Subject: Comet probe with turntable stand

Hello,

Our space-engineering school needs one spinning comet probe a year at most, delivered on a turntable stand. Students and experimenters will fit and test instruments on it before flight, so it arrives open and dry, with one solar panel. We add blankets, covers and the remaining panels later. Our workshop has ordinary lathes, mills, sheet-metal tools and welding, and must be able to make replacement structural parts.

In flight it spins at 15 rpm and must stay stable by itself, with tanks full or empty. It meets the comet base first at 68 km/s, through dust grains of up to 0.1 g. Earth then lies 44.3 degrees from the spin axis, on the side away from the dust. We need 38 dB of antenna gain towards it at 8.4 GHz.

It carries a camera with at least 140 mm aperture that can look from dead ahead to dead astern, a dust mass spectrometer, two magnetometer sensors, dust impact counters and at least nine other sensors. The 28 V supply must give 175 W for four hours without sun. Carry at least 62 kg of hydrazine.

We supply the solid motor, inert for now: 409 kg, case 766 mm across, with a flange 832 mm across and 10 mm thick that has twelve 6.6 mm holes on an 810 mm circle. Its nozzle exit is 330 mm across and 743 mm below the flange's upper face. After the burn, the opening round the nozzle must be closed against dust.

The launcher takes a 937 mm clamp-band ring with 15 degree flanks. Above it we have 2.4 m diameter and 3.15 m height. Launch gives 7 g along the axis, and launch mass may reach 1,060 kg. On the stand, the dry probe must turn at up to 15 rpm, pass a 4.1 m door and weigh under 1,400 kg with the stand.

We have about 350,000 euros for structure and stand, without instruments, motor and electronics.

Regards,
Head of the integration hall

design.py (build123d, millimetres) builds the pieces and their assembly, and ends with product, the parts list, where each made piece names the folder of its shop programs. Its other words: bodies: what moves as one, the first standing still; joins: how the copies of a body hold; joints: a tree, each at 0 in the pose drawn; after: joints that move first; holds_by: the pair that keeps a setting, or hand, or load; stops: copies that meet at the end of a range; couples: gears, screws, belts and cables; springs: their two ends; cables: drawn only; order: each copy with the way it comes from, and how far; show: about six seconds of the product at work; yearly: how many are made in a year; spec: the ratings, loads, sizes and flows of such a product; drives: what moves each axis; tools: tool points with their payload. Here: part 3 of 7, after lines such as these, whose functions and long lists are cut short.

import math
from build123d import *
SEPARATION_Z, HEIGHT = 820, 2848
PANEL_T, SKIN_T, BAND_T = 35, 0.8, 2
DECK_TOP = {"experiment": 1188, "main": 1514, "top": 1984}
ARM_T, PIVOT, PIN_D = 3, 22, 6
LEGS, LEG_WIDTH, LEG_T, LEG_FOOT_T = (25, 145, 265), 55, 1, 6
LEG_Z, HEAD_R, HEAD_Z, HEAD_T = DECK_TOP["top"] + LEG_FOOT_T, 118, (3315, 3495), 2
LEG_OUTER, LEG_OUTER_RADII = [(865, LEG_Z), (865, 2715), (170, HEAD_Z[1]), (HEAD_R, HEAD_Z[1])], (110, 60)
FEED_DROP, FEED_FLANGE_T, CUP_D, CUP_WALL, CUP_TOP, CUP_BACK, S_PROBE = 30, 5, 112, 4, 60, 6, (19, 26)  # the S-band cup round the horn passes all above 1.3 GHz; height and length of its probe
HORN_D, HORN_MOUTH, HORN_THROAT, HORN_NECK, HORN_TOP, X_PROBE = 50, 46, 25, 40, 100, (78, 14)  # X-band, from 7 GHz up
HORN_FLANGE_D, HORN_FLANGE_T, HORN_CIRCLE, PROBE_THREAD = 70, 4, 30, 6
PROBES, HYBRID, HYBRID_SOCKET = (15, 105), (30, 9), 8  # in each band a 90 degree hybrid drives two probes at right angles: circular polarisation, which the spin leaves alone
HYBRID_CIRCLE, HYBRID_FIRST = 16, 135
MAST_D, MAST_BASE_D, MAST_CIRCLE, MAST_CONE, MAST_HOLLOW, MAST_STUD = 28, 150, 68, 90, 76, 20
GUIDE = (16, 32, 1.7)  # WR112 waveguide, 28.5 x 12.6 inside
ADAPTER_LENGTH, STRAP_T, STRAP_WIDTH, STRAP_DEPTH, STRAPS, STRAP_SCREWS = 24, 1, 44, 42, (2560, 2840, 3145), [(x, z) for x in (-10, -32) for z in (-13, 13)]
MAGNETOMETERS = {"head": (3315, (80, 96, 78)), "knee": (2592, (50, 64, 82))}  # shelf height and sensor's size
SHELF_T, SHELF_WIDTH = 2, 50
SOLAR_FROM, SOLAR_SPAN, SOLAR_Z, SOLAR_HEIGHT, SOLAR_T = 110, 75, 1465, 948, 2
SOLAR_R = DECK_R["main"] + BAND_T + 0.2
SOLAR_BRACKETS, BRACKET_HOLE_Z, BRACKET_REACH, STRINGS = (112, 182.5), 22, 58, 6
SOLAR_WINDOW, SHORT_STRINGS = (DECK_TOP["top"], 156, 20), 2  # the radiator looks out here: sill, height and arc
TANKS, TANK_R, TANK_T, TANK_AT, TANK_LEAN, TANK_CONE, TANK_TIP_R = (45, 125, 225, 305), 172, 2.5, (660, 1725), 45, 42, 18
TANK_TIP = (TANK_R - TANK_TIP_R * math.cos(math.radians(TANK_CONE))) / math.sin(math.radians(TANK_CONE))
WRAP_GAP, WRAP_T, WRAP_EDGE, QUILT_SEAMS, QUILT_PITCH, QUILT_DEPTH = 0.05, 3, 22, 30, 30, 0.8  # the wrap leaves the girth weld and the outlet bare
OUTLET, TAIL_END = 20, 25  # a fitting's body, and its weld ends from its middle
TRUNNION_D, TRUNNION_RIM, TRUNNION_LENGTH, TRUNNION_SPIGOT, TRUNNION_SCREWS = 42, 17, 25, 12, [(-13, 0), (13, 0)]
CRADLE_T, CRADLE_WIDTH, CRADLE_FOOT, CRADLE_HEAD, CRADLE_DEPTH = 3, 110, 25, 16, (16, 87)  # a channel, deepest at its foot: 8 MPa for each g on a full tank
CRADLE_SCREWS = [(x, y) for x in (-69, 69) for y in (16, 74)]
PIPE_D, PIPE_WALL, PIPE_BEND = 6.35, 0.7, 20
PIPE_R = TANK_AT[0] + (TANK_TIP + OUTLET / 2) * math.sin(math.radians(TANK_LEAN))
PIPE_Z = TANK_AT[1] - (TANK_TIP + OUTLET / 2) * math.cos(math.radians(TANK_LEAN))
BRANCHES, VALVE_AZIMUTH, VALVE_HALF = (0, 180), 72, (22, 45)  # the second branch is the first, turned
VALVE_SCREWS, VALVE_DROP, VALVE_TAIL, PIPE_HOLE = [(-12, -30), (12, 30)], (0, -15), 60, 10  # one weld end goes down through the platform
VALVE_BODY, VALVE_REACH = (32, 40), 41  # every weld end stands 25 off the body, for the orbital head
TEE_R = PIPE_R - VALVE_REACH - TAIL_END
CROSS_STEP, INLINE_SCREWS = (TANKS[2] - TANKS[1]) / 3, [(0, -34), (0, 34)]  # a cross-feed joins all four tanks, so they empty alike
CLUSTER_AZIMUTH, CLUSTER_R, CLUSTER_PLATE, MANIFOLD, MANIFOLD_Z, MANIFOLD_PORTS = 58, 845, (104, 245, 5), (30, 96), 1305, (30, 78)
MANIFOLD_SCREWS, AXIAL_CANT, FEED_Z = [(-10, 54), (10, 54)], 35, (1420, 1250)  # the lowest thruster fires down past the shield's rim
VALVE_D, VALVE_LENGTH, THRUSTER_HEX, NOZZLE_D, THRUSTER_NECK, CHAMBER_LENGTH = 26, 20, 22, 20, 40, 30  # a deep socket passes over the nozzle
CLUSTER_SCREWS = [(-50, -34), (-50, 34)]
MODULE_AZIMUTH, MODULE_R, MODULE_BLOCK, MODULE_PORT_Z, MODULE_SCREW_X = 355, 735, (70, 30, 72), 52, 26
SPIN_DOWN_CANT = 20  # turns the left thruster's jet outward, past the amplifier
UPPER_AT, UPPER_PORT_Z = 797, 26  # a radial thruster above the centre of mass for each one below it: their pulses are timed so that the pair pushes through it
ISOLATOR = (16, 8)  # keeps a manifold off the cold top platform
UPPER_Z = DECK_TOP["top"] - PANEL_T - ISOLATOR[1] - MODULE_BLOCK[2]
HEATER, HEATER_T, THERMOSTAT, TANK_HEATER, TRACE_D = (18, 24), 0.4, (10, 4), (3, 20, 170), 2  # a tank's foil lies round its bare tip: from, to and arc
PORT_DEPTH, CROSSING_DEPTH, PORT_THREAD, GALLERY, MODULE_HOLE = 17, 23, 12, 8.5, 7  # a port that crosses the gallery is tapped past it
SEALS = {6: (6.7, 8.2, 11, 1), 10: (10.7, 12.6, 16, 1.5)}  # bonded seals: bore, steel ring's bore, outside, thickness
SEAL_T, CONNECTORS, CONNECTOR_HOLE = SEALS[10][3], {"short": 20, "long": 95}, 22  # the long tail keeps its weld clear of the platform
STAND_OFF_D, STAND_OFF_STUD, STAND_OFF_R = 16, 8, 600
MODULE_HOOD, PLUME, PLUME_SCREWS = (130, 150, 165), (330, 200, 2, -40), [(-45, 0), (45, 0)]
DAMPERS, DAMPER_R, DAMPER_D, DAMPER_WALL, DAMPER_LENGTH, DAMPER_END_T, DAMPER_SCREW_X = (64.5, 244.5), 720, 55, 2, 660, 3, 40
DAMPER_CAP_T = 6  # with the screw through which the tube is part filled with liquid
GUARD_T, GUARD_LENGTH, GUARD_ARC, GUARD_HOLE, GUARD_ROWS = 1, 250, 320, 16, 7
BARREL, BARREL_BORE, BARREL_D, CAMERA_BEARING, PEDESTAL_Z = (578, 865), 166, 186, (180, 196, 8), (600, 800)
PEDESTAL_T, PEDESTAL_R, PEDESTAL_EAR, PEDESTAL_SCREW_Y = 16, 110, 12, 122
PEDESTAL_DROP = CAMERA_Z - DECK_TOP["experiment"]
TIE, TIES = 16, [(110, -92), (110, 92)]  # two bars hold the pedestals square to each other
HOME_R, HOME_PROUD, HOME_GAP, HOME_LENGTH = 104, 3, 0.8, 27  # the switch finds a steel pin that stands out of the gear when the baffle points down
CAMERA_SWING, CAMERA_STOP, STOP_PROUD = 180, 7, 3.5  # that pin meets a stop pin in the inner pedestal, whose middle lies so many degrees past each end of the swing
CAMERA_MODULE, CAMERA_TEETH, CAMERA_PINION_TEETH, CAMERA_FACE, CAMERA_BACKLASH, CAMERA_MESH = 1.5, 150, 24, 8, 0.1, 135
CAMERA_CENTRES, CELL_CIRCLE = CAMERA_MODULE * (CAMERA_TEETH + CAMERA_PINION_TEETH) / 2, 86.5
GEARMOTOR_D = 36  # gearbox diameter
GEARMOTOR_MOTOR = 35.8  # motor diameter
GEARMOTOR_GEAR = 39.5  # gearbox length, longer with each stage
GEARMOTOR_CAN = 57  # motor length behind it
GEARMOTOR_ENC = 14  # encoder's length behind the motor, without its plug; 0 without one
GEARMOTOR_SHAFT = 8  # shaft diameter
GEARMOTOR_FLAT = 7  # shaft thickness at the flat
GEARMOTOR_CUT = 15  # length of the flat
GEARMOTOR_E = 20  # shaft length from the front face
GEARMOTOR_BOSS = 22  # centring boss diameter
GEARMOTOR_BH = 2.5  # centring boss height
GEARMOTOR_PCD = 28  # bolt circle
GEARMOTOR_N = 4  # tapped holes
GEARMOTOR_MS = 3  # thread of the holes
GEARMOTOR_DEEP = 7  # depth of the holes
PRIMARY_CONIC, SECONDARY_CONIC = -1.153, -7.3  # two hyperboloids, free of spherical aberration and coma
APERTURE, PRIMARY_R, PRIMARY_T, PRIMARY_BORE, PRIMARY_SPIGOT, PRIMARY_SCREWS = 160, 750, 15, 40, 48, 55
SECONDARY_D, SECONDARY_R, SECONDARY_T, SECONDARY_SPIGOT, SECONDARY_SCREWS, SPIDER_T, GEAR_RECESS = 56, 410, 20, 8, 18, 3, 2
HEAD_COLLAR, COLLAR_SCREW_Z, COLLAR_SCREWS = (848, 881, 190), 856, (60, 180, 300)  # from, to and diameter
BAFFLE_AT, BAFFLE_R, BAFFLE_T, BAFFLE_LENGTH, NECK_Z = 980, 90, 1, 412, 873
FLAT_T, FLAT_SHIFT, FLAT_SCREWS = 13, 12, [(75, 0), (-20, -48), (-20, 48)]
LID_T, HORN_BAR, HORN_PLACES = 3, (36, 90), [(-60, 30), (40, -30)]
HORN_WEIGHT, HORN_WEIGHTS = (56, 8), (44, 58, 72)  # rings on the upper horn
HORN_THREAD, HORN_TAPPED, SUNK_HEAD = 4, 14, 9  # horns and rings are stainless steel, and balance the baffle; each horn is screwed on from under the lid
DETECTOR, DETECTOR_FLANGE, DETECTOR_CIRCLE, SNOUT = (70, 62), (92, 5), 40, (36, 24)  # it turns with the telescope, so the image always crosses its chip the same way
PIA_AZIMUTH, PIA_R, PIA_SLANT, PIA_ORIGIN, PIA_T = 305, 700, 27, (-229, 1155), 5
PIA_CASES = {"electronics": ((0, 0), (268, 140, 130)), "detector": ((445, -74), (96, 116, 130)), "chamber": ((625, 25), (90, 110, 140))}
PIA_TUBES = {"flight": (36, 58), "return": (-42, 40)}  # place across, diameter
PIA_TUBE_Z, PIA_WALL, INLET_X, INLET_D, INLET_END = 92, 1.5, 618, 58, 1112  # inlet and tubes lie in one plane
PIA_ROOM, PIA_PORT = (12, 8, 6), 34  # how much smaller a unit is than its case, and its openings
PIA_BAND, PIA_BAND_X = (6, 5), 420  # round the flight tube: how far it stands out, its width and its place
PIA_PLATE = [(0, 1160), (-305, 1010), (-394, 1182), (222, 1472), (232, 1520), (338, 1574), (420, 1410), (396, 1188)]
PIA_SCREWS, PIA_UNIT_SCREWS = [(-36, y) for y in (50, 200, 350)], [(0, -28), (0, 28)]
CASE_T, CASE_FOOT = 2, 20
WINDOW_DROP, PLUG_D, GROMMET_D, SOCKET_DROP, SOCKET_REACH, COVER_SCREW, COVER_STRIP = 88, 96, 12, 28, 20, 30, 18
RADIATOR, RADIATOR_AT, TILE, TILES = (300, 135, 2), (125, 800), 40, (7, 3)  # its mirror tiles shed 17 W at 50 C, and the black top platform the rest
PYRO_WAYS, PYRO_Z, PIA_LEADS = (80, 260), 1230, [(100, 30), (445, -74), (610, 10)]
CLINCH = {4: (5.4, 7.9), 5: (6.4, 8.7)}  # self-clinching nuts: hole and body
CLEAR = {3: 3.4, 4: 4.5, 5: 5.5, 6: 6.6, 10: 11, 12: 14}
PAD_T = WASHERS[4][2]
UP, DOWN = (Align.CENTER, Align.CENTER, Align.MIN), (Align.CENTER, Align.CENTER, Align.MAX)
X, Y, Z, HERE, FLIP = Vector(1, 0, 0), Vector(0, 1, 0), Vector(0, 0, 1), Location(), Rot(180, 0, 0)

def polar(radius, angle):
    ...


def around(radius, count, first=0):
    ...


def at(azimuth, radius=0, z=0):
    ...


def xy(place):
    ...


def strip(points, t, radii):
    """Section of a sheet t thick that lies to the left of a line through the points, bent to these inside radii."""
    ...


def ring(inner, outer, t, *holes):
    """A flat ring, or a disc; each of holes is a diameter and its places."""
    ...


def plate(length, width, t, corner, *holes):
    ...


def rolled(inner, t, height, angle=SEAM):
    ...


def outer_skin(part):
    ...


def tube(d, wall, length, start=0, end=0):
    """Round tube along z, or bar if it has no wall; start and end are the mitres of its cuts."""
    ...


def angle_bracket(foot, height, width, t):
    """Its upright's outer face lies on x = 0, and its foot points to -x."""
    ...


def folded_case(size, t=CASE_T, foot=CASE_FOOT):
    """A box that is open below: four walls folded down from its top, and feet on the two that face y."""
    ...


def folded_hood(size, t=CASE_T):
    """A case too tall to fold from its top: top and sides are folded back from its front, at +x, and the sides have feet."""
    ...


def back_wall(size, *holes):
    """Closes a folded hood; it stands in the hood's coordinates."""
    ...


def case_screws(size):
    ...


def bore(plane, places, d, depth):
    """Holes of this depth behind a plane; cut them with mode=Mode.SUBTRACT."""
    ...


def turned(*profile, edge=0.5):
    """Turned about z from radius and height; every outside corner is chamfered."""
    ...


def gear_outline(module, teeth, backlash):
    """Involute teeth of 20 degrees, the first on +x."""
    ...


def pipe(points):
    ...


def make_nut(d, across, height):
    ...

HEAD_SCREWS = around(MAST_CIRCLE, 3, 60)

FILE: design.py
def make_head_cover():
    width, height = math.sqrt(3) * HEAD_R - LEG_WIDTH / 2 - 3, HEAD_Z[1] - HEAD_Z[0]
    with BuildPart() as cover:
        with BuildSketch():
            Rectangle(width, height)
            with Locations((-width / 2 - 240, 0), (width / 2 + 240, 0)):
                Circle(250, mode=Mode.SUBTRACT)
            with Locations((30, 16)):
                Circle(3, mode=Mode.SUBTRACT)  # vent
        extrude(amount=LEG_T)
    return cover.part


def probe_seats(radius, z):
    return [at(azimuth, radius, z) * Rot(0, 90, 0) for azimuth in PROBES]


def make_feed_cup():
    r, flange, top = CUP_D / 2, MAST_BASE_D / 2, CUP_TOP + CUP_BACK
    with BuildPart() as cup:
        add(turned((r - CUP_WALL, -FEED_DROP), (r, -FEED_DROP), (r, -FEED_FLANGE_T), (flange, -FEED_FLANGE_T), (flange, 0), (r, 0), (r, top), (HORN_D / 2 + 0.05, top), (HORN_D / 2 + 0.05, CUP_TOP), (r - CUP_WALL, CUP_TOP)))
        add(bore(Plane.XY, HEAD_SCREWS, CLEAR[4], FEED_FLANGE_T) + bore(Plane.XY.offset(top), around(HORN_CIRCLE, 3, 60), 3, CUP_BACK), mode=Mode.SUBTRACT)
        for seat in probe_seats(r, S_PROBE[0]):
            add(bore(Plane(seat), [(0, 0)], PROBE_THREAD, CUP_WALL + 1), mode=Mode.SUBTRACT)
    return cup.part


def make_feed_horn():
    """It hangs in the cup by its flange. Each probe stands a quarter of a wave before the closed end of its guide."""
    r, throat, seat = HORN_D / 2, HORN_THROAT / 2, CUP_TOP + CUP_BACK
    with BuildPart() as horn:
        add(turned((HORN_MOUTH / 2, -FEED_DROP), (r, -FEED_DROP), (r, seat), (HORN_FLANGE_D / 2, seat), (HORN_FLANGE_D / 2, seat + HORN_FLANGE_T), (HORN_NECK / 2, seat + HORN_FLANGE_T), (HORN_NECK / 2, HORN_TOP),
                   (0, HORN_TOP), (0, X_PROBE[0] + 16), (throat, X_PROBE[0] + 16), (throat, FEED_DROP), edge=0.3))
        add(bore(Plane.XY.offset(seat + HORN_FLANGE_T), around(HORN_CIRCLE, 3, 60), CLEAR[3], HORN_FLANGE_T) + bore(Plane.XY.offset(HORN_TOP), around(HYBRID_CIRCLE, 2, PROBES[0] + HYBRID_FIRST), 3, 11), mode=Mode.SUBTRACT)
        for port in probe_seats(HORN_NECK / 2, X_PROBE[0]):
            add(bore(Plane(port), [(0, 0)], PROBE_THREAD, 10), mode=Mode.SUBTRACT)
    return horn.part


def make_probe(length):
    """An SMA socket whose centre pin stands free in the guide."""
    with BuildPart() as probe:
        add(turned((0, -length), (0.65, -length), (0.65, -CUP_WALL), (PROBE_THREAD / 2, -CUP_WALL), (PROBE_THREAD / 2, 12), (0, 12), edge=0))
        add(make_nut(PROBE_THREAD - 1, 8, 3))
    return probe.part


def make_hybrid():
    """Its outputs point to +x and +y and its input to -y; the socket at -x carries its load."""
    side, height = HYBRID
    with BuildPart() as hybrid:
        add(plate(side, side, height, 2, (CLEAR[3], around(HYBRID_CIRCLE, 2, HYBRID_FIRST))))
        with Locations(*[at(90 * k, side / 2, height / 2) * Rot(0, 90, 0) for k in range(4)]):
            Cylinder(PROBE_THREAD / 2, HYBRID_SOCKET, align=UP)
    return hybrid.part


def make_antenna_cone():
    with BuildPart() as cone:
        add(turned((60, 0), (MAST_BASE_D / 2, 0), (MAST_BASE_D / 2, 4), (62, 4), (MAST_D / 2, MAST_CONE), (0, MAST_CONE), (0, MAST_HOLLOW), (19.5, MAST_HOLLOW), (60, 3.5)))
        add(bore(Plane.XY.offset(4), HEAD_SCREWS, CLEAR[4], 4) + bore(Plane.XY.offset(MAST_CONE), [(0, 0)], 12, MAST_CONE - MAST_HOLLOW), mode=Mode.SUBTRACT)
    return cone.part


def make_low_gain_antenna():
    """A helix in a glass-fibre sleeve between two caps; its socket is in the end of its stud."""
    r, top = MAST_D / 2, SEPARATION_Z + HEIGHT - HEAD_Z[1] - MAST_CONE
    return turned((0, -MAST_STUD), (6, -MAST_STUD), (6, 0), (r, 0), (r, 8), (r - 1, 8), (r - 1, top - 8), (r, top - 8), (r, top), (0, top), edge=0.3)


LEG_LEAN = math.degrees(math.atan2(LEG_OUTER[1][0] - LEG_OUTER[2][0], LEG_OUTER[2][1] - LEG_OUTER[1][1]))


def on_leg(z):
    """A place on a leg's back at this height: x stands off it and z runs up it."""
    rise = max(z - LEG_OUTER[1][1], 0)
    return Pos(LEG_OUTER[1][0] - rise * math.tan(math.radians(LEG_LEAN)), 0, z) * Rot(0, -LEG_LEAN * (rise > 0), 0)


GUIDE_BEND = 110
GUIDE_LINE = [Vector(LEG_OUTER[0][0] + GUIDE[0] / 2, 0, LEG_Z + 30), Vector(LEG_OUTER[0][0] + GUIDE[0] / 2, 0, LEG_OUTER[1][1] + GUIDE[0] / 2 * math.tan(math.radians(LEG_LEAN / 2))),
              (on_leg(HEAD_Z[1] - 16) * Pos(GUIDE[0] / 2, 0, 0)).position]


def make_waveguide():
    with BuildPart() as guide:
        with BuildLine() as path:
            FilletPolyline(*GUIDE_LINE, radius=GUIDE_BEND)
        with BuildSketch(Plane(GUIDE_LINE[0])):
            Rectangle(GUIDE[0], GUIDE[1])
            Rectangle(GUIDE[0] - 2 * GUIDE[2], GUIDE[1] - 2 * GUIDE[2], mode=Mode.SUBTRACT)
        sweep(path=path.wire())
    return guide.part


def make_guide_adapter():
    """Closes an end of the waveguide; its socket points to +y."""
    with BuildPart() as adapter:
        Box(*GUIDE[:2], ADAPTER_LENGTH, align=UP)
        Box(GUIDE[0] - 2 * GUIDE[2], GUIDE[1] - 2 * GUIDE[2], ADAPTER_LENGTH - 10, align=UP, mode=Mode.SUBTRACT)
        add(bore(Plane.XZ.offset(-GUIDE[1] / 2), [(0, ADAPTER_LENGTH - 5)], 6.35, 10))
    return adapter.part


def make_guide_strap():
    x, y = GUIDE[0] + STRAP_T, LEG_WIDTH / 2 + STRAP_T
    with BuildPart() as strap:
        with BuildSketch():
            add(strip([(-STRAP_DEPTH, -y), (x, -y), (x, y), (-STRAP_DEPTH, y)], STRAP_T, STRAP_T))
        extrude(amount=STRAP_WIDTH / 2, both=True)
        add(bore(Plane.XZ.offset(y), STRAP_SCREWS, CLEAR[4], 2 * y), mode=Mode.SUBTRACT)
    return strap.part


def strap_screws():
    """Their places in a leg's side."""
    return [(p.X, p.Z) for p in ((on_leg(height) * Pos(x, 0, z)).position for height in STRAPS for x, z in STRAP_SCREWS)]


def shelf_screws(which):
    return [(MAGNETOMETERS[which][1][0] / 2 + 8, y) for y in (-14, 14)]


def make_sensor_shelf(which):
    """Bonded to the leg's back, with a level shelf on z = 0."""
    z, size = MAGNETOMETERS[which]
    up = polar(40, 90 + LEG_LEAN * (z > LEG_OUTER[1][1]))
    with BuildPart() as shelf:
        with BuildSketch(Plane.XZ):
            add(strip([up, (0, 0), (size[0] + 8, 0)], SHELF_T, SHELF_T))
        extrude(amount=SHELF_WIDTH / 2, both=True)
        add(bore(Plane.XY.offset(SHELF_T), shelf_screws(which), CLEAR[4], SHELF_T), mode=Mode.SUBTRACT)
    return shelf.part


def make_magnetometer(which):
    size = MAGNETOMETERS[which][1]
    with BuildPart() as sensor:
        with Locations((size[0] / 2 + 8, 0, 0)):
            Box(*size, align=UP)
        fillet(sensor.edges().filter_by(Axis.Z), 5)
        add(bore(Plane.XY.offset(12), shelf_screws(which), 4, 12), mode=Mode.SUBTRACT)
    return sensor.part


# ---- One panel of the solar drum

def make_solar_panel():
    sill, height, arc = SOLAR_WINDOW
    window = at(RADIATOR_AT[0] - arc / 2 - SOLAR_FROM, 0, sill - SOLAR_Z) * rolled(SOLAR_R - 1, SOLAR_T + 2, height, arc)
    with BuildPart() as panel:
        add(rolled(SOLAR_R, SOLAR_T, SOLAR_HEIGHT, SOLAR_SPAN))
        add(window, mode=Mode.SUBTRACT)
        for azimuth in SOLAR_BRACKETS:
            for deck in ("main", "top"):
                add(bore(Plane(at(azimuth - SOLAR_FROM, SOLAR_R + 3, DECK_TOP[deck] + BRACKET_HOLE_Z - SOLAR_Z) * Rot(0, 90, 0)), [(0, 0)], CLEAR[5], 4), mode=Mode.SUBTRACT)
    return panel.part


STRING_ARC = (SOLAR_BRACKETS[1] - SOLAR_BRACKETS[0] - 2) / STRINGS


def make_solar_string(height):
    with BuildPart() as cells:
        add(rolled(SOLAR_R + SOLAR_T + 0.1, 0.6, height - 20, STRING_ARC - 0.4))
    return cells.part


def make_panel_bracket():
    with BuildPart() as bracket:
        add(angle_bracket(BRACKET_REACH + 12, 34, 20, 3))
        add(bore(Plane.YZ, [(0, BRACKET_HOLE_Z)], CLINCH[5][0], 3) + bore(Plane.XY.offset(3), [(-BRACKET_REACH, 0)], CLEAR[5], 3), mode=Mode.SUBTRACT)
    return bracket.part


# ---- Hydrazine system

def tank_wall(radius, cone):
    """One face of a tank's half, from its pole to the girth weld; the tank's centre is the origin."""
    if cone:
        touch = polar(radius, -TANK_CONE)
        depth = TANK_TIP - TANK_R + radius
        tip = (touch[0] - (depth + touch[1]) * math.tan(math.radians(TANK_CONE)), -depth)
        return [Edge.make_line((2.5, -depth), tip), Edge.make_line(tip, touch), Edge.make_circle(radius, start_angle=-TANK_CONE, end_angle=0)]
    return [Edge.make_three_point_arc((2.5, -math.sqrt(radius**2 - 2.5**2)), polar(radius, -45), (radius, 0))]


def tank_section(outside, inside, cone):
    outer, inner = tank_wall(outside, cone), tank_wall(inside, cone)
    ends = [Edge.make_line(outer[0] @ 0, inner[0] @ 0), Edge.make_line((outside, 0), (inside, 0))]
    return Face(Wire.combine(outer + inner + ends)[0])


def make_tank_half(cone):
    with BuildPart() as half:
        with BuildSketch(Plane.XZ):
            add(tank_section(TANK_R, TANK_R - TANK_T, cone))
        revolve(axis=Axis.Z)
    return half.part


def make_tank_wrap(cone):
    """Quilted insulation for one half of a tank, with seams along its meridians and round it."""
    top, tip = TANK_R + WRAP_GAP + WRAP_T + QUILT_DEPTH / 2, TANK_TIP - WRAP_EDGE if cone else TANK_R - 1
    wall = Wire(tank_wall(top, cone))
    rounds = [1 - (WRAP_EDGE + k * QUILT_PITCH) / wall.length for k in range(1, int((wall.length - 70) / QUILT_PITCH) + 1)]
    meridian = Solid.revolve(Plane.XZ * tank_section(top + 1, top - QUILT_DEPTH, cone), 0.6, Axis.Z)
    with BuildPart() as wrap:
        with BuildSketch(Plane.XZ):
            add(tank_section(top, TANK_R + WRAP_GAP, cone))
            with Locations((0, -WRAP_EDGE)):
                Rectangle(2 * top, tip - WRAP_EDGE, align=(Align.CENTER, Align.MAX), mode=Mode.INTERSECT)
            with Locations(*[Pos(wall @ s) * Rot(0, 0, X.get_signed_angle(wall % s, Z)) for s in rounds]):
                Polygon((-2, 0), (0, 0.1 - QUILT_DEPTH), (2, 0), (0, QUILT_DEPTH - 0.1), align=None, mode=Mode.SUBTRACT)
        revolve(axis=Axis.Z)
        with PolarLocations(0, QUILT_SEAMS, -0.3):
            add(meridian, mode=Mode.SUBTRACT)
    return wrap.part


def make_tank_outlet(tee):
    """Its weld end points to -y; a tee has another at +y."""
    side, reach = Plane.XZ.offset(TAIL_END).shift_origin((0, -TAIL_END, -OUTLET / 2)), TAIL_END * (1 + tee)
    with BuildPart() as outlet:
        Box(OUTLET, OUTLET, OUTLET, align=DOWN)
        add(bore(side, [(0, 0)], PIPE_D, reach))
        add(bore(Plane.XY, [(0, 0)], 6, OUTLET / 2 + 4) + bore(side, [(0, 0)], PIPE_D - 2 * PIPE_WALL, reach), mode=Mode.SUBTRACT)
    return outlet.part


def make_gas_valve():
    with BuildPart() as valve:
        Cylinder(6, 10, align=UP)
        with BuildSketch(Plane.XY.offset(10)):
            RegularPolygon(7, 6, major_radius=False)
        extrude(amount=12)
        Cylinder(2, 8, align=UP, mode=Mode.SUBTRACT)
    return valve.part


def make_trunnion():
    """Its rim is welded to the tank all round, and its spigot lies in the cradle's slot."""
    r, spigot, top = TRUNNION_D / 2, TRUNNION_SPIGOT / 2, TRUNNION_LENGTH
    with BuildPart() as trunnion:
        add(turned((0, 2), (TRUNNION_RIM, 2), (TRUNNION_RIM, 0), (r, 0), (r, top), (spigot, top), (spigot, top + CRADLE_T), (0, top + CRADLE_T), edge=0.3))
        add(bore(Plane.XY.offset(top), TRUNNION_SCREWS, 6, 15), mode=Mode.SUBTRACT)  # the threads stay clear of the weld's heat
    return trunnion.part


def make_tank_cradle():
    """The web's outer face lies on y = 0, and its flanges reach toward the tank, at +y."""
    t, x, rise, (shallow, deep) = CRADLE_T, CRADLE_WIDTH / 2, TANK_AT[1] - DECK_TOP["main"], CRADLE_DEPTH
    with BuildPart() as cradle:
        with BuildSketch(Plane.XY.offset(3 * t)):
            add(strip([(-x, deep), (-x, 0), (x, 0), (x, deep)], t, t))
        extrude(amount=rise + CRADLE_HEAD - 3 * t)
        with BuildSketch(Plane.XZ.offset(-3 * t)):
            add(strip([(x - t, 4 * t), (x - t, 0), (x + CRADLE_FOOT, 0)], t, t))
            mirror(about=Plane.YZ)
        extrude(amount=deep - 3 * t, dir=(0, 1, 0))
        with BuildSketch(Plane.YZ):
            Polygon((deep, 4 * t), (deep, rise + CRADLE_HEAD), (shallow, rise + CRADLE_HEAD), align=None)
        extrude(amount=x, both=True, mode=Mode.SUBTRACT)
        with BuildSketch(Plane.XZ):
            with Locations((0, rise + CRADLE_HEAD)):
                SlotCenterToCenter(2 * CRADLE_HEAD, TRUNNION_SPIGOT + 0.4, rotation=90)
            with Locations(*[(u, rise + v) for u, v in TRUNNION_SCREWS]):
                Circle(CLEAR[6] / 2)
        extrude(amount=-t, mode=Mode.SUBTRACT)
        add(bore(Plane.XY.offset(t), CRADLE_SCREWS, CLEAR[5], t), mode=Mode.SUBTRACT)
    return cradle.part


def spot(azimuth, radius, z, along=0):
    return (at(azimuth, radius, z) * Pos(0, along, 0)).position


def rim_line(start, end, bends, body):
    """From a tank's outlet along the platform's rim to a valve whose weld end lies so far from its middle."""
    side, step = math.copysign(1, end - start), (end - start) / bends
    middle = [spot(start + (k + 0.5) * step, PIPE_R / math.cos(math.radians(step / 2)), PIPE_Z) for k in range(bends)]
    return [spot(start, PIPE_R, PIPE_Z, side * TAIL_END), *middle, spot(end, PIPE_R, PIPE_Z, -side * body)]


RISER_R, RISER_Z, FEED_R = 460, 1850, CLUSTER_R - CLUSTER_PLATE[2] - MANIFOLD[0] / 2
PIPES = {"short": rim_line(TANKS[0], VALVE_AZIMUTH, 1, VALVE_HALF[1]), "long": rim_line(TANKS[1], VALVE_AZIMUTH, 2, VALVE_HALF[1]), "cross": rim_line(0, CROSS_STEP, 2, TAIL_END),
         "radial": [*[spot(VALVE_AZIMUTH, PIPE_R, z, VALVE_DROP[1]) for z in (DECK_TOP["main"] - VALVE_TAIL, FEED_Z[0])], *[spot(CLUSTER_AZIMUTH, FEED_R, z, 56) for z in FEED_Z],
                    *[spot(CLUSTER_AZIMUTH, FEED_R, z) for z in (FEED_Z[1], MANIFOLD_Z - SEAL_T - CONNECTORS["short"])]],
         "upper": [*[spot(VALVE_AZIMUTH, TEE_R, PIPE_Z + z) for z in (TAIL_END, 90)], *[spot(CLUSTER_AZIMUTH, UPPER_AT, UPPER_Z - z) for z in (80, SEAL_T + CONNECTORS["short"])]],
         "spin": [spot(VALVE_AZIMUTH, TEE_R - TAIL_END, PIPE_Z), spot(VALVE_AZIMUTH, RISER_R, PIPE_Z), *[spot(VALVE_AZIMUTH + k * (MODULE_AZIMUTH - 360 - VALVE_AZIMUTH) / 3, RISER_R, RISER_Z) for k in range(4)],
                  spot(MODULE_AZIMUTH, MODULE_R, RISER_Z), spot(MODULE_AZIMUTH, MODULE_R, DECK_TOP["top"] + ISOLATOR[1] - SEAL_T - CONNECTORS["long"])]}


def make_pipe(which):
    return pipe(PIPES[which])


def make_weld_connector(which):
    """Screws into a manifold's port; its tail takes an orbital weld."""
    with BuildPart() as connector:
        with BuildSketch():
            RegularPolygon(8.5, 6, major_radius=False)
        extrude(amount=6)
        Cylinder(5, PORT_THREAD, align=DOWN)
        Cylinder(PIPE_D / 2, CONNECTORS[which], align=UP)
        Cylinder(PIPE_D / 2 - PIPE_WALL, 2 * CONNECTORS[which], mode=Mode.SUBTRACT)
    return connector.part


def make_seal_ring(d):
    _, web, outside, t = SEALS[d]
    return ring(web / 2, outside / 2, t)


def make_seal_lip(d):
    """Free; the joint squeezes it by 23% to the steel ring's thickness."""
    inside, web, _, t = SEALS[d]
    r, w, proud = inside / 2, web / 2 - 0.01, 0.15 * t
    half = [(r, 0.3 * t), (r + (w - r) / 4, -proud), ((r + w) / 2, -proud), (w, 0)]
    return turned(*half, *[(x, t - z) for x, z in half[::-1]], edge=0)


STAND_OFFS = {"short": PIPE_Z - DECK_TOP["main"], "middle": DECK_TOP["main"] - PANEL_T - FEED_Z[0], "long": DECK_TOP["top"] - PANEL_T - RISER_Z}


def make_stand_off(which):
    """A pipe along x lies in its saddle."""
    with BuildPart() as post:
        Cylinder(STAND_OFF_D / 2, STAND_OFFS[which], align=UP)
        Cylinder(2.5, STAND_OFF_STUD, align=DOWN)
        with Locations((0, 0, STAND_OFFS[which])):
            Cylinder(PIPE_D / 2 + 0.05, 2 * STAND_OFF_D, rotation=(0, 90, 0), mode=Mode.SUBTRACT)
    return post.part


def make_latch_valve():
    """Two weld ends lie along the rim; the others point inward and down. All have the pipe's size."""
    rise, (x, y) = PIPE_Z - DECK_TOP["main"], VALVE_HALF
    ends = [(Plane.XZ.offset(y), (0, rise), 2 * y), (Plane((-VALVE_REACH, 0, 0), (0, -1, 0), (-1, 0, 0)), (0, rise), VALVE_REACH - 2), (Plane.XY.offset(rise - 3), VALVE_DROP, rise - 3 + VALVE_TAIL)]
    with BuildPart() as valve:
        add(plate(2 * x, 2 * y - 10, 3, 4, (CLEAR[5], VALVE_SCREWS)))
        Box(*VALVE_BODY, rise + 14, align=UP)
        Cylinder(14, rise + 48, align=UP)  # one coil opens it, and one shuts it
        for d, mode in ((PIPE_D, Mode.ADD), (PIPE_D - 2 * PIPE_WALL, Mode.SUBTRACT)):
            for face, place, length in ends:
                add(bore(face, [place], d, length), mode=mode)
        with Locations((0, 0, rise)):
            Box(8, VALVE_BODY[1] - 4, 8, mode=Mode.SUBTRACT)
    return valve.part


def make_pipe_tee():
    """Its run lies along x, and its branch points up."""
    with BuildPart() as tee:
        Box(OUTLET, OUTLET, OUTLET)
        for d, mode in ((PIPE_D, Mode.ADD), (PIPE_D - 2 * PIPE_WALL, Mode.SUBTRACT)):
            add(bore(Plane.YZ.offset(TAIL_END), [(0, 0)], d, 2 * TAIL_END) + bore(Plane.XY.offset(TAIL_END), [(0, 0)], d, TAIL_END - 3), mode=mode)
        Box(8, 8, 8, mode=Mode.SUBTRACT)
    return tee.part


def make_block_heater():
    with BuildPart() as heater:
        add(plate(*HEATER, HEATER_T, 2))
        Cylinder(THERMOSTAT[0] / 2, THERMOSTAT[1], align=UP)
    return heater.part


def on_tip(rise):
    """A place on a tank's cone, on the side toward -x and so high over its tip; z stands off it."""
    return Pos(-TANK_TIP_R - rise * math.tan(math.radians(TANK_CONE)), 0, rise - TANK_TIP) * Rot(0, -90 - TANK_CONE, 0)


def make_tank_heater():
    low, high, arc = TANK_HEATER
    section = [(on_tip(rise) * Pos(0, 0, off)).position for rise, off in ((low, WRAP_GAP), (high, WRAP_GAP), (high, HEATER_T), (low, HEATER_T))]
    with BuildPart() as heater:
        revolve(Rot(0, 0, -arc / 2) * Face(Wire.make_polygon(section)), Axis.Z, arc)
        with Locations(on_tip((low + high) / 2) * Pos(0, 0, 2 * WRAP_GAP)):
            Cylinder(THERMOSTAT[0] / 2, THERMOSTAT[1], align=UP)
    return heater.part


def make_isolator():
    return ring(CLEAR[5] / 2, ISOLATOR[0] / 2, ISOLATOR[1])


def make_inline_unit(d, height):
    """The pressure transducer or the fill and drain valve: a head of this size on a block in the line."""
    rise, end = PIPE_Z - DECK_TOP["main"], Plane.XZ.offset(TAIL_END)
    with BuildPart() as unit:
        add(plate(OUTLET, 2 * INLINE_SCREWS[1][1] + 14, 3, 4, (CLEAR[5], INLINE_SCREWS)))
        Box(OUTLET, OUTLET, rise + OUTLET / 2, align=UP)
        with Locations((0, 0, rise + OUTLET / 2)):
            Cylinder(d / 2, height, align=UP)
        add(bore(end, [(0, rise)], PIPE_D, 2 * TAIL_END))
        add(bore(end, [(0, rise)], PIPE_D - 2 * PIPE_WALL, 2 * TAIL_END), mode=Mode.SUBTRACT)
    return unit.part

def make_thruster(cant=0):
    """Valve, hexagon, neck, catalyst chamber and nozzle; a canted one bends toward -y, and its hexagon is a swivel nut."""
    knee, mouth = Pos(0, 0, THRUSTER_NECK) * Rot(cant, 0, 0), NOZZLE_D / 2
    with BuildPart() as thruster:
        add(turned((0, -PORT_THREAD), (5, -PORT_THREAD), (5, 0), (VALVE_D / 2, 0), (VALVE_D / 2, VALVE_LENGTH), (5, VALVE_LENGTH), (5, THRUSTER_NECK), (0, THRUSTER_NECK), edge=0))
        with BuildSketch(Plane.XY.offset(VALVE_LENGTH)):
            RegularPolygon(THRUSTER_HEX / 2, 6, major_radius=False)
        extrude(amount=10)
        with Locations(knee):
            add(turned((0, -5), (8, -5), (8, 12), (4, 16), (mouth, CHAMBER_LENGTH), (0, CHAMBER_LENGTH), edge=0))
            add(turned((0, -2.5), (2.5, -2.5), (2.5, 12), (2, 16), (mouth - 1, CHAMBER_LENGTH), (0, CHAMBER_LENGTH), edge=0), mode=Mode.SUBTRACT)
        add(bore(Plane.XY.offset(THRUSTER_NECK), [(0, 0)], 4, THRUSTER_NECK + PORT_THREAD), mode=Mode.SUBTRACT)
    return thruster.part


CLUSTER_DROP = DECK_TOP["main"] - PANEL_T - MANIFOLD_Z


def make_cluster_bracket():
    width, length, t = CLUSTER_PLATE
    with BuildPart() as bracket:
        add(angle_bracket(64, length, width, t))
        add(bore(Plane.YZ, [(0, CLUSTER_DROP - z) for z in MANIFOLD_PORTS], VALVE_D + 1, t) + bore(Plane.YZ, [(0, 42), (-24, 200), (24, 200)], 34, t), mode=Mode.SUBTRACT)
        add(bore(Plane.YZ, [(-y, CLUSTER_DROP - z) for y, z in MANIFOLD_SCREWS], CLEAR[4], t) + bore(Plane.XY.offset(t), CLUSTER_SCREWS, CLEAR[5], t), mode=Mode.SUBTRACT)
    return bracket.part


def make_radial_manifold():
    side, length = MANIFOLD
    with BuildPart() as manifold:
        Box(side, side, length, align=UP)
        add(bore(Plane.YZ.offset(side / 2), [(0, z) for z in MANIFOLD_PORTS], 10, CROSSING_DEPTH) + bore(Plane.XY.offset(MANIFOLD_PORTS[-1]), [(0, 0)], GALLERY, MANIFOLD_PORTS[-1]), mode=Mode.SUBTRACT)
        add(bore(Plane.YZ.offset(side / 2), MANIFOLD_SCREWS, 4, 12) + bore(Plane.XY.offset(PORT_DEPTH), [(0, 0)], 10, PORT_DEPTH), mode=Mode.SUBTRACT)
    return manifold.part


MODULE_SCREWS = [(-MODULE_SCREW_X, 0), (MODULE_SCREW_X, 0)]


def make_single_manifold(port):
    """For one thruster, which stands so high over its inlet."""
    length, width, height = MODULE_BLOCK
    with BuildPart() as manifold:
        Box(length, width, height, align=UP)
        add(bore(Plane.XY.offset(height), MODULE_SCREWS, MODULE_HOLE, height) + bore(Plane.XY.offset(port), [(0, 0)], GALLERY, port), mode=Mode.SUBTRACT)
        add(bore(Plane.XZ.offset(width / 2), [(0, port)], 10, PORT_DEPTH) + bore(Plane.XY.offset(PORT_DEPTH), [(0, 0)], 10, PORT_DEPTH), mode=Mode.SUBTRACT)
    return manifold.part


HOOD_LEAD = (MODULE_BLOCK[1] / 2 + SEAL_T + VALVE_LENGTH / 2, ISOLATOR[1] + MODULE_PORT_Z)  # in line with the valve


def make_thruster_hood(side=1):
    """The lead leaves toward the spin axis: at -y, or at +y on the left hood, whose thruster faces the other way round."""
    jet = -MODULE_HOOD[0] / 2 * math.tan(math.radians(SPIN_DOWN_CANT)) * (side < 0)
    with BuildPart() as hood:
        add(folded_hood(MODULE_HOOD))
        add(bore(Plane.XY.offset(MODULE_HOOD[2]), PLUME_SCREWS * (side > 0), CLINCH[4][0], CASE_T) + bore(Plane.YZ.offset(MODULE_HOOD[0] / 2), [(jet, HOOD_LEAD[1])], 56, CASE_T), mode=Mode.SUBTRACT)
        add(bore(Plane.XZ.offset(side * (MODULE_HOOD[1] - CASE_T) / 2 + CASE_T / 2), [HOOD_LEAD], GROMMET_D, CASE_T), mode=Mode.SUBTRACT)
    return hood.part


def make_plume_shield():
    length, width, t, shift = PLUME
    with BuildPart() as shield:
        with Locations((0, shift)):
            add(plate(width, length, t, 12))
        add(bore(Plane.XY.offset(t), PLUME_SCREWS, CLEAR[4], t), mode=Mode.SUBTRACT)
    return shield.part


def make_damper_tube():
    return tube(DAMPER_D, DAMPER_WALL, DAMPER_LENGTH)


def make_damper_guard():
    r, pitch = DAMPER_D / 2 + 0.05, GUARD_LENGTH / (GUARD_ROWS + 1)
    holes = [at(GUARD_ARC * k / 8, r, pitch * row) * Cylinder(GUARD_HOLE / 2, 10, rotation=(0, 90, 0)) for row in range(1, GUARD_ROWS + 1) for k in range(1 + row % 2, 8, 2)]
    skin = outer_skin(rolled(r, GUARD_T, GUARD_LENGTH, GUARD_ARC)) - holes
    with BuildPart() as guard:
        thicken(skin, -GUARD_T)
    return guard.part


def make_damper_foot():
    return plate(2 * DAMPER_SCREW_X + 20, DAMPER_D + 8, DAMPER_END_T, 10, (CLEAR[5], [(-DAMPER_SCREW_X, 0), (DAMPER_SCREW_X, 0)]))


def make_damper_cap():
    return ring(3, DAMPER_D / 2, DAMPER_CAP_T)


# ---- Camera

MOTOR_SEAT, GEARMOTOR_HOLES = polar(CAMERA_CENTRES, CAMERA_MESH), around(GEARMOTOR_PCD / 2, GEARMOTOR_N, 45)
CAMERA_STOPS = [polar(HOME_R, angle) for angle in (-CAMERA_STOP, CAMERA_SWING + CAMERA_STOP)]


def make_camera_pedestal():
    """Its bearing seat opens toward +z, and it stands on the face at +x."""
    ear, depth = PEDESTAL_SCREW_Y + 10, CAMERA_BEARING[2]
    with BuildPart() as pedestal:
        with BuildSketch():
            Circle(PEDESTAL_R)
            Rectangle(PEDESTAL_DROP, 2 * PEDESTAL_R, align=(Align.MIN, Align.CENTER))
            with Locations((PEDESTAL_DROP, 0)):
                Rectangle(PEDESTAL_EAR, 2 * ear, align=(Align.MAX, Align.CENTER))
            with Locations(at(CAMERA_MESH, CAMERA_CENTRES - 20)):
                SlotCenterToCenter(40, GEARMOTOR_D + 12)  # lug for the motor
            fillet([v for v in vertices() if v.X < -1 and abs(math.hypot(v.X, v.Y) - PEDESTAL_R) < 0.01 and v.Y > 1 or abs(v.X - PEDESTAL_DROP + PEDESTAL_EAR) < 0.01 and abs(v.Y) < ear - 1], 6)
            Circle(CAMERA_BEARING[1] / 2 - 2.5, mode=Mode.SUBTRACT)
        extrude(amount=-PEDESTAL_T)
        add(bore(Plane.XY, [(0, 0)], CAMERA_BEARING[1] + 0.02, depth) + bore(Plane.XY, [MOTOR_SEAT], GEARMOTOR_D + 1, depth) + bore(Plane.XY, [MOTOR_SEAT], GEARMOTOR_BOSS + 0.1, PEDESTAL_T), mode=Mode.SUBTRACT)
        add(bore(Plane.XY, [(MOTOR_SEAT[0] + x, MOTOR_SEAT[1] + y) for x, y in GEARMOTOR_HOLES], CLEAR[3], PEDESTAL_T), mode=Mode.SUBTRACT)
        add(bore(Plane.YZ.offset(PEDESTAL_DROP), [(y, -PEDESTAL_T / 2) for y in (-PEDESTAL_SCREW_Y, PEDESTAL_SCREW_Y)], CLEAR[5], PEDESTAL_EAR), mode=Mode.SUBTRACT)
        add(bore(Plane.XY, TIES, CLEAR[5], PEDESTAL_T) + bore(Plane.XY, [(HOME_R, 0)], 5, PEDESTAL_T) + bore(Plane.XY, CAMERA_STOPS, PIN_D, PEDESTAL_T), mode=Mode.SUBTRACT)
    return pedestal.part


def make_pedestal_tie():
    length = PEDESTAL_Z[1] - PEDESTAL_Z[0]
    with BuildPart() as tie:
        Box(TIE, TIE, length, align=UP)
        add(bore(Plane.XY.offset(length), [(0, 0)], 5, 15) + bore(Plane.XY.offset(15), [(0, 0)], 5, 15), mode=Mode.SUBTRACT)
    return tie.part


def make_home_switch():
    return turned((0, 0), (2.5, 0), (2.5, HOME_LENGTH), (0, HOME_LENGTH), edge=0.3)


def radial_holes(radius, z, d, depth):
    """Three holes through the wall of the barrel or of the head's collar."""
    return [hole for azimuth in COLLAR_SCREWS for hole in bore(Plane(at(azimuth, radius, z) * Rot(0, 90, 0)), [(0, 0)], d, depth)]


def make_camera_barrel():
    seat, (low, high) = CAMERA_BEARING[0] / 2 - 0.01, PEDESTAL_Z
    with BuildPart() as barrel:
        add(turned((BARREL_BORE / 2, BARREL[0]), (seat, BARREL[0]), (seat, low), (BARREL_D / 2 - 0.5, low), (BARREL_D / 2 - 0.5, high), (seat, high), (seat, BARREL[1]), (BARREL_BORE / 2, BARREL[1])))
        add(bore(Plane.XY.offset(BARREL[0] + 11), around(CELL_CIRCLE, 6), 3, 11) + bore(Plane.XY.offset(BARREL[1]), around(CELL_CIRCLE, 3), 3, 11), mode=Mode.SUBTRACT)
        add(radial_holes(seat, COLLAR_SCREW_Z, 3, 10), mode=Mode.SUBTRACT)
    return barrel.part


def make_camera_gear(teeth=True):
    """It is also the cell of the primary mirror, and its recess centres it on the barrel."""
    top = Plane.XY.offset(CAMERA_FACE + GEAR_RECESS)
    with BuildPart() as gear:
        with BuildSketch():
            add(gear_outline(CAMERA_MODULE, CAMERA_TEETH, CAMERA_BACKLASH)) if teeth else Circle(CAMERA_MODULE * (CAMERA_TEETH + 2) / 2)
            for d, places in ((PRIMARY_SPIGOT, [(0, 0)]), (CLEAR[3], around(CELL_CIRCLE, 6)), (CLEAR[4], around(PRIMARY_SCREWS, 3)), (4, around(DETECTOR_CIRCLE, 3, 60)), (PIN_D, [polar(HOME_R, -CAMERA_MESH)])):
                with Locations(*places):
                    Circle(d / 2, mode=Mode.SUBTRACT)
        extrude(amount=top.origin.Z)
        add(bore(top, [(0, 0)], CAMERA_BEARING[0] + 0.04, GEAR_RECESS), mode=Mode.SUBTRACT)
    return gear.part


def make_camera_pinion(teeth=True):
    with BuildPart() as pinion:
        with BuildSketch():
            add(gear_outline(CAMERA_MODULE, CAMERA_PINION_TEETH, CAMERA_BACKLASH)) if teeth else Circle(CAMERA_MODULE * (CAMERA_PINION_TEETH + 2) / 2)
            Circle(GEARMOTOR_SHAFT / 2 + 0.05, mode=Mode.SUBTRACT)
            with Locations((GEARMOTOR_FLAT - GEARMOTOR_SHAFT / 2 + 0.05, 0)):
                Rectangle(2, GEARMOTOR_SHAFT, align=(Align.MIN, Align.CENTER))  # bears on the shaft's flat
        extrude(amount=CAMERA_FACE)
    return pinion.part


def make_gearmotor_gearbox():
    with BuildPart() as box:
        with Locations((0, 0, -GEARMOTOR_GEAR / 2)):
            Cylinder(GEARMOTOR_D / 2, GEARMOTOR_GEAR)
        chamfer(box.edges(), 0.4)
        with BuildSketch(Plane.XY.offset(-GEARMOTOR_DEEP - 1), Plane.XY.offset(2 - GEARMOTOR_GEAR)):
            Circle(GEARMOTOR_D / 2)
            Circle(GEARMOTOR_D / 2 - 0.4, mode=Mode.SUBTRACT)
        extrude(amount=0.5, mode=Mode.SUBTRACT)  # joints of front cover, ring gear and motor flange
        with Locations((0, 0, GEARMOTOR_BH / 2)):
            Cylinder(GEARMOTOR_BOSS / 2, GEARMOTOR_BH)
        with PolarLocations(GEARMOTOR_PCD / 2, GEARMOTOR_N, 45):
            Cylinder(GEARMOTOR_MS / 2, 2 * GEARMOTOR_DEEP, mode=Mode.SUBTRACT)
        Cylinder(GEARMOTOR_SHAFT / 2 + 0.1, 2 * GEARMOTOR_DEEP, mode=Mode.SUBTRACT)
    return box.part


def make_gearmotor_motor():
    end = -GEARMOTOR_GEAR - GEARMOTOR_CAN
    with BuildPart() as motor:
        with Locations((0, 0, end + GEARMOTOR_CAN / 2)):
            Cylinder(GEARMOTOR_MOTOR / 2, GEARMOTOR_CAN)
        fillet(motor.edges().group_by(Axis.Z)[0], GEARMOTOR_MOTOR * 0.03)
        with Locations((0, 0, end + GEARMOTOR_CAN * 0.45)):
            Cylinder(GEARMOTOR_MOTOR / 2 + 0.08, GEARMOTOR_CAN * 0.6)  # flux ring rolled round the can
        if GEARMOTOR_ENC:
            with Locations((0, 0, end - GEARMOTOR_ENC / 2)):
                Cylinder(GEARMOTOR_MOTOR * 0.45, GEARMOTOR_ENC)  # encoder under its cap
            with Locations((0, -GEARMOTOR_MOTOR * 0.2, end - GEARMOTOR_ENC - 2)):
                Box(15, 5, 5)  # six-way plug
            with Locations((0, -GEARMOTOR_MOTOR * 0.2, end - GEARMOTOR_ENC - 3)):
                Box(13, 3.6, 4, mode=Mode.SUBTRACT)
        else:
            with Locations((0, 0, end - 1)):
                Cylinder(GEARMOTOR_MOTOR * 0.16, 2)  # rear bearing
            with Locations((GEARMOTOR_MOTOR * 0.33, 0, end - 2.5), (-GEARMOTOR_MOTOR * 0.33, 0, end - 2.5)):
                Box(0.5, GEARMOTOR_MOTOR * 0.09, 7)  # terminals
    return motor.part


def make_gearmotor_shaft():
    with BuildPart() as shaft:
        with Locations((0, 0, (GEARMOTOR_E - GEARMOTOR_DEEP) / 2)):
            Cylinder(GEARMOTOR_SHAFT / 2, GEARMOTOR_E + GEARMOTOR_DEEP)
        chamfer(shaft.edges().group_by(Axis.Z)[-1], 0.4)
        with Locations((GEARMOTOR_FLAT, 0, GEARMOTOR_E - GEARMOTOR_CUT / 2)):
            Box(GEARMOTOR_SHAFT, GEARMOTOR_SHAFT, GEARMOTOR_CUT, mode=Mode.SUBTRACT)  # the flat
    return shaft.part


def meridian(radius, conic, inner, outer):
    """Points of a conic mirror's face from one radius to the other: radius and height over its vertex."""
    return [(r, r**2 / (radius + math.sqrt(radius**2 - (1 + conic) * r**2))) for r in (inner + (outer - inner) * k / 16 for k in range(17))]


def make_primary_mirror():
    bore_r, spigot, rim = PRIMARY_BORE / 2, PRIMARY_SPIGOT / 2 - 0.03, APERTURE / 2
    figure = [(r, PRIMARY_T + sag) for r, sag in meridian(PRIMARY_R, PRIMARY_CONIC, bore_r, rim)]
    with BuildPart() as primary:
        with BuildSketch(Plane.XZ):
            with BuildLine():
                Polyline(figure[0], (bore_r, -6), (spigot - 0.5, -6), (spigot, -5.5), (spigot, 0), (rim, 0), figure[-1])
                Spline(*figure)
            make_face()
        revolve(axis=Axis.Z)
        add(bore(Plane.XY.offset(12), around(PRIMARY_SCREWS, 3), 4, 12), mode=Mode.SUBTRACT)
    return primary.part


def make_secondary_mirror():
    spigot, rim = SECONDARY_SPIGOT / 2 - 0.02, SECONDARY_D / 2
    figure = [(r, SECONDARY_T - sag) for r, sag in meridian(SECONDARY_R, SECONDARY_CONIC, 0, rim - 0.3)]
    with BuildPart() as secondary:
        with BuildSketch(Plane.XZ):
            with BuildLine():
                Polyline((0, SECONDARY_T), (0, -4), (spigot - 0.5, -4), (spigot, -3.5), (spigot, 0), (rim, 0), (rim, figure[-1][1] - 0.3), figure[-1])
                Spline(*figure)
            make_face()
        revolve(axis=Axis.Z)
        add(bore(Plane.XY.offset(12), around(SECONDARY_SCREWS, 3), 4, 12), mode=Mode.SUBTRACT)
    return secondary.part


def make_spider():
    with BuildPart() as spider:
        with BuildSketch():
            Circle(CAMERA_BEARING[0] / 2 - 0.2)
            Circle(APERTURE / 2, mode=Mode.SUBTRACT)
            Circle(SECONDARY_D / 2)
            with PolarLocations(APERTURE / 4 + 2, 3):
                Rectangle(APERTURE / 2, 3)
            for d, places in ((SECONDARY_SPIGOT, [(0, 0)]), (CLEAR[3], around(CELL_CIRCLE, 3)), (CLEAR[4], around(SECONDARY_SCREWS, 3))):
                with Locations(*places):
                    Circle(d / 2, mode=Mode.SUBTRACT)
        extrude(amount=SPIDER_T)
    return spider.part


def make_head_collar():
    (low, high, d), seat = HEAD_COLLAR, CAMERA_BEARING[0] / 2 + 0.03
    with BuildPart() as collar:
        add(turned((seat, low), (d / 2, low), (d / 2, high), (BARREL_BORE / 2, high), (BARREL_BORE / 2, NECK_Z), (seat, NECK_Z)))
        add(radial_holes(d / 2, COLLAR_SCREW_Z, CLEAR[3], 8), mode=Mode.SUBTRACT)
    return collar.part


NECK_R = BARREL_BORE / 2 - 0.05 - BAFFLE_T
MITRE = Plane((0, 0, (FLAT_T + PAD_T) * math.sqrt(2)), (1, 0, -1), (1, 0, 1))  # the baffle's slanted end, with x outward and z up


def make_camera_neck():
    skin = outer_skin(rolled(NECK_R - BAFFLE_T, BAFFLE_T, BAFFLE_AT - NECK_Z))
    skin -= Pos(0, 0, BAFFLE_AT - NECK_Z) * Cylinder(BAFFLE_R + 0.05, 400, rotation=(0, 90, 0))
    with BuildPart() as neck:
        thicken(skin.faces().sort_by(SortBy.AREA)[-1], BAFFLE_T)
    return neck.part


def make_camera_baffle():
    skin = outer_skin(Pos(0, 0, -BAFFLE_LENGTH) * rolled(BAFFLE_R - BAFFLE_T, BAFFLE_T, BAFFLE_LENGTH + 2 * BAFFLE_R))
    skin -= [Location(MITRE.offset(-0.75)) * Box(400, 400, 400, align=UP), Cylinder(NECK_R, 2 * BAFFLE_R, rotation=(0, 90, 0), align=DOWN)]
    with BuildPart() as baffle:
        thicken(skin.faces().sort_by(SortBy.AREA)[-1], -BAFFLE_T)
    return baffle.part


def make_mirror_plate():
    with BuildPart() as lid:
        with BuildSketch():
            Ellipse(BAFFLE_R * math.sqrt(2) - 2, BAFFLE_R)
            with Locations(*FLAT_SCREWS):
                Circle(CLEAR[4] / 2, mode=Mode.SUBTRACT)
        extrude(amount=LID_T)
        with Locations(*[Pos(p) * FLIP for p in HORN_PLACES]):
            CounterSinkHole(CLEAR[HORN_THREAD] / 2, SUNK_HEAD / 2, counter_sink_angle=90)
    return lid.part


def make_flat_mirror():
    with BuildPart() as flat:
        with BuildSketch():
            with Locations((FLAT_SHIFT, 0)):
                Ellipse(APERTURE / math.sqrt(2), APERTURE / 2)
        extrude(amount=FLAT_T)
        add(bore(Plane.XY.offset(10), FLAT_SCREWS, 4, 10), mode=Mode.SUBTRACT)
    return flat.part


def make_balance_horn():
    with BuildPart() as horn:
        Cylinder(HORN_BAR[0] / 2, HORN_BAR[1], align=UP)
        add(bore(Plane.XY.offset(HORN_TAPPED), [(0, 0)], HORN_THREAD, HORN_TAPPED), mode=Mode.SUBTRACT)
    return horn.part


def make_horn_weight():
    return ring(HORN_BAR[0] / 2 + 0.1, HORN_WEIGHT[0] / 2, HORN_WEIGHT[1])


def make_camera_detector():
    """Its spigot lies in the gear's bore; its snout reaches into the primary mirror's, and keeps stray light out."""
    (d, length), (flange, t), spigot, (snout, reach) = DETECTOR, DETECTOR_FLANGE, PRIMARY_SPIGOT / 2 - 0.03, SNOUT
    with BuildPart() as detector:
        add(turned((0, -length), (d / 2, -length), (d / 2, -t), (flange / 2, -t), (flange / 2, 0), (spigot, 0), (spigot, 2), (snout / 2, 2), (snout / 2, reach), (snout / 2 - 2, reach), (snout / 2 - 2, -30), (0, -30)))
        add(bore(Plane.XY, around(DETECTOR_CIRCLE, 3, 60), CLEAR[4], t), mode=Mode.SUBTRACT)
    return detector.part


# ---- Dust mass spectrometer

PIA_PLANE = at(PIA_AZIMUTH, PIA_R) * Location(Plane.YZ)  # x along the rim, y up, z outward
PIA = PIA_PLANE * Pos(PIA_ORIGIN) * Rot(0, 0, PIA_SLANT)
CHAMBER_FLOOR = PIA_CASES["chamber"][0][1] - PIA_CASES["chamber"][1][1] / 2
INLET_TOP = PIA * Pos(INLET_X, CHAMBER_FLOOR, PIA_TUBE_Z)
INLET_LENGTH = INLET_TOP.position.Z - INLET_END


def pia_screws(which):
    (x, y), size = PIA_CASES[which]
    return [(x + a, y + b) for a, b in case_screws(size)]


def make_pia_plate():
    floor = DECK_TOP["experiment"]
    slanted = lambda places: [xy(Pos(PIA_ORIGIN) * Rot(0, 0, PIA_SLANT) * Pos(p)) for p in places]
    holes = slanted(p for which in PIA_CASES for p in pia_screws(which))
    units = slanted((x + a, y + b) for (x, y), _ in PIA_CASES.values() for a, b in PIA_UNIT_SCREWS)
    start, end = PIA_PLATE[0][0] + 12, PIA_PLATE[-1][0]
    with BuildPart() as part:
        with BuildSketch(Plane.YZ):
            Polygon((start, floor + 3 * PIA_T), (start, floor + 20), (PIA_PLATE[0][0], floor + 20), *PIA_PLATE[:-1], (end, floor + 30), (end, floor + 3 * PIA_T), align=None)
        extrude(amount=PIA_T, dir=(-1, 0, 0))
        with Locations((0, (start + end) / 2, floor)):
            add(angle_bracket(50, 3 * PIA_T + 1, end - start, PIA_T))
        add(bore(Plane.YZ, holes, 5, PIA_T) + bore(Plane.YZ, units, CLEAR[4], PIA_T), mode=Mode.SUBTRACT)
        add(bore(Plane.YZ, slanted(PIA_LEADS), GROMMET_D, PIA_T) + bore(Plane.XY.offset(floor + PIA_T), PIA_SCREWS, CLEAR[5], PIA_T), mode=Mode.SUBTRACT)
    return part.part


def make_pia_case(which):
    (x, _), size = PIA_CASES[which]
    with BuildPart() as case:
        add(folded_case(size) if which == "electronics" else folded_hood(size))
        for y, d in PIA_TUBES.values() if which == "electronics" else ():
            add(bore(Plane.YZ.offset(size[0] / 2), [(y, PIA_TUBE_Z)], d + 0.2, CASE_T), mode=Mode.SUBTRACT)
        if which == "chamber":
            add(bore(Plane.XZ.offset(size[1] / 2), [(INLET_X - x, PIA_TUBE_Z)], 40, CASE_T), mode=Mode.SUBTRACT)
    return case.part


def make_pia_wall(which):
    (_, middle), size = PIA_CASES[which]
    y, d = PIA_TUBES["flight" if which == "chamber" else "return"]
    return back_wall(size, (d + 0.2, (y - middle, PIA_TUBE_Z)))


def pia_tube_span(which):
    (x, _), size = PIA_CASES["chamber" if which == "flight" else "detector"]
    return PIA_CASES["electronics"][1][0] / 2 - CASE_T - 3, x - size[0] / 2 + CASE_T + 3


def make_pia_tube(which):
    start, end = pia_tube_span(which)
    return tube(PIA_TUBES[which][1], PIA_WALL, end - start)


def make_pia_inlet():
    return tube(INLET_D, PIA_WALL, INLET_LENGTH, end=PIA_SLANT)


def make_pia_rib():
    return plate(6, PIA_CASES["electronics"][1][2] - 12, 3, 1)


def make_tube_band():
    r = PIA_TUBES["flight"][1] / 2
    return ring(r + 0.1, r + PIA_BAND[0], PIA_BAND[1])


def make_pia_insert(which):
    """What a case holds. Dust flies up the inlet onto the target; its ions fly down the flight tube into the reflector, and up the return tube into the detector."""
    middle, size = PIA_CASES[which]
    length, width, height = (outer - room for outer, room in zip(size, PIA_ROOM))
    ports = {name: (y - middle[1], PIA_TUBE_Z) for name, (y, _) in PIA_TUBES.items()}
    with BuildPart() as unit:
        Box(length, width, height, align=UP)
        fillet(unit.edges().filter_by(Axis.Z), 4)
        if which == "electronics":
            with BuildSketch(Plane.YZ.offset(length / 2)):
                with Locations(((ports["flight"][0] + ports["return"][0]) / 2, PIA_TUBE_Z)):
                    SlotCenterToCenter(ports["flight"][0] - ports["return"][0], PIA_PORT)
            extrude(amount=40 - length, mode=Mode.SUBTRACT)
        elif which == "detector":
            add(bore(Plane.YZ.offset(40 - length / 2), [ports["return"]], PIA_PORT, 40), mode=Mode.SUBTRACT)
        else:
            impact = Vector(INLET_X - middle[0] + (PIA_TUBES["flight"][0] - CHAMBER_FLOOR) * math.tan(math.radians(PIA_SLANT)), *ports["flight"])
            ways = [Vector(-1, 0, 0), Vector(polar(1, 270 - PIA_SLANT))]
            for way in ways:  # the target's face stands halfway between the two
                add(Solid.make_cylinder(PIA_PORT / 2, 130, Plane(impact - way * 20, z_dir=way)).split(Plane(impact, z_dir=ways[0] + ways[1])), mode=Mode.SUBTRACT)
        add(bore(Plane.XY.offset(10), PIA_UNIT_SCREWS, 4, 10), mode=Mode.SUBTRACT)
        with Locations(Vector(PIA_LEADS[list(PIA_CASES).index(which)]) - middle):
            Cylinder(GROMMET_D / 2 - 0.4, PIA_T + 1, align=DOWN)  # its cable's boot stands through the plate
    return unit.part
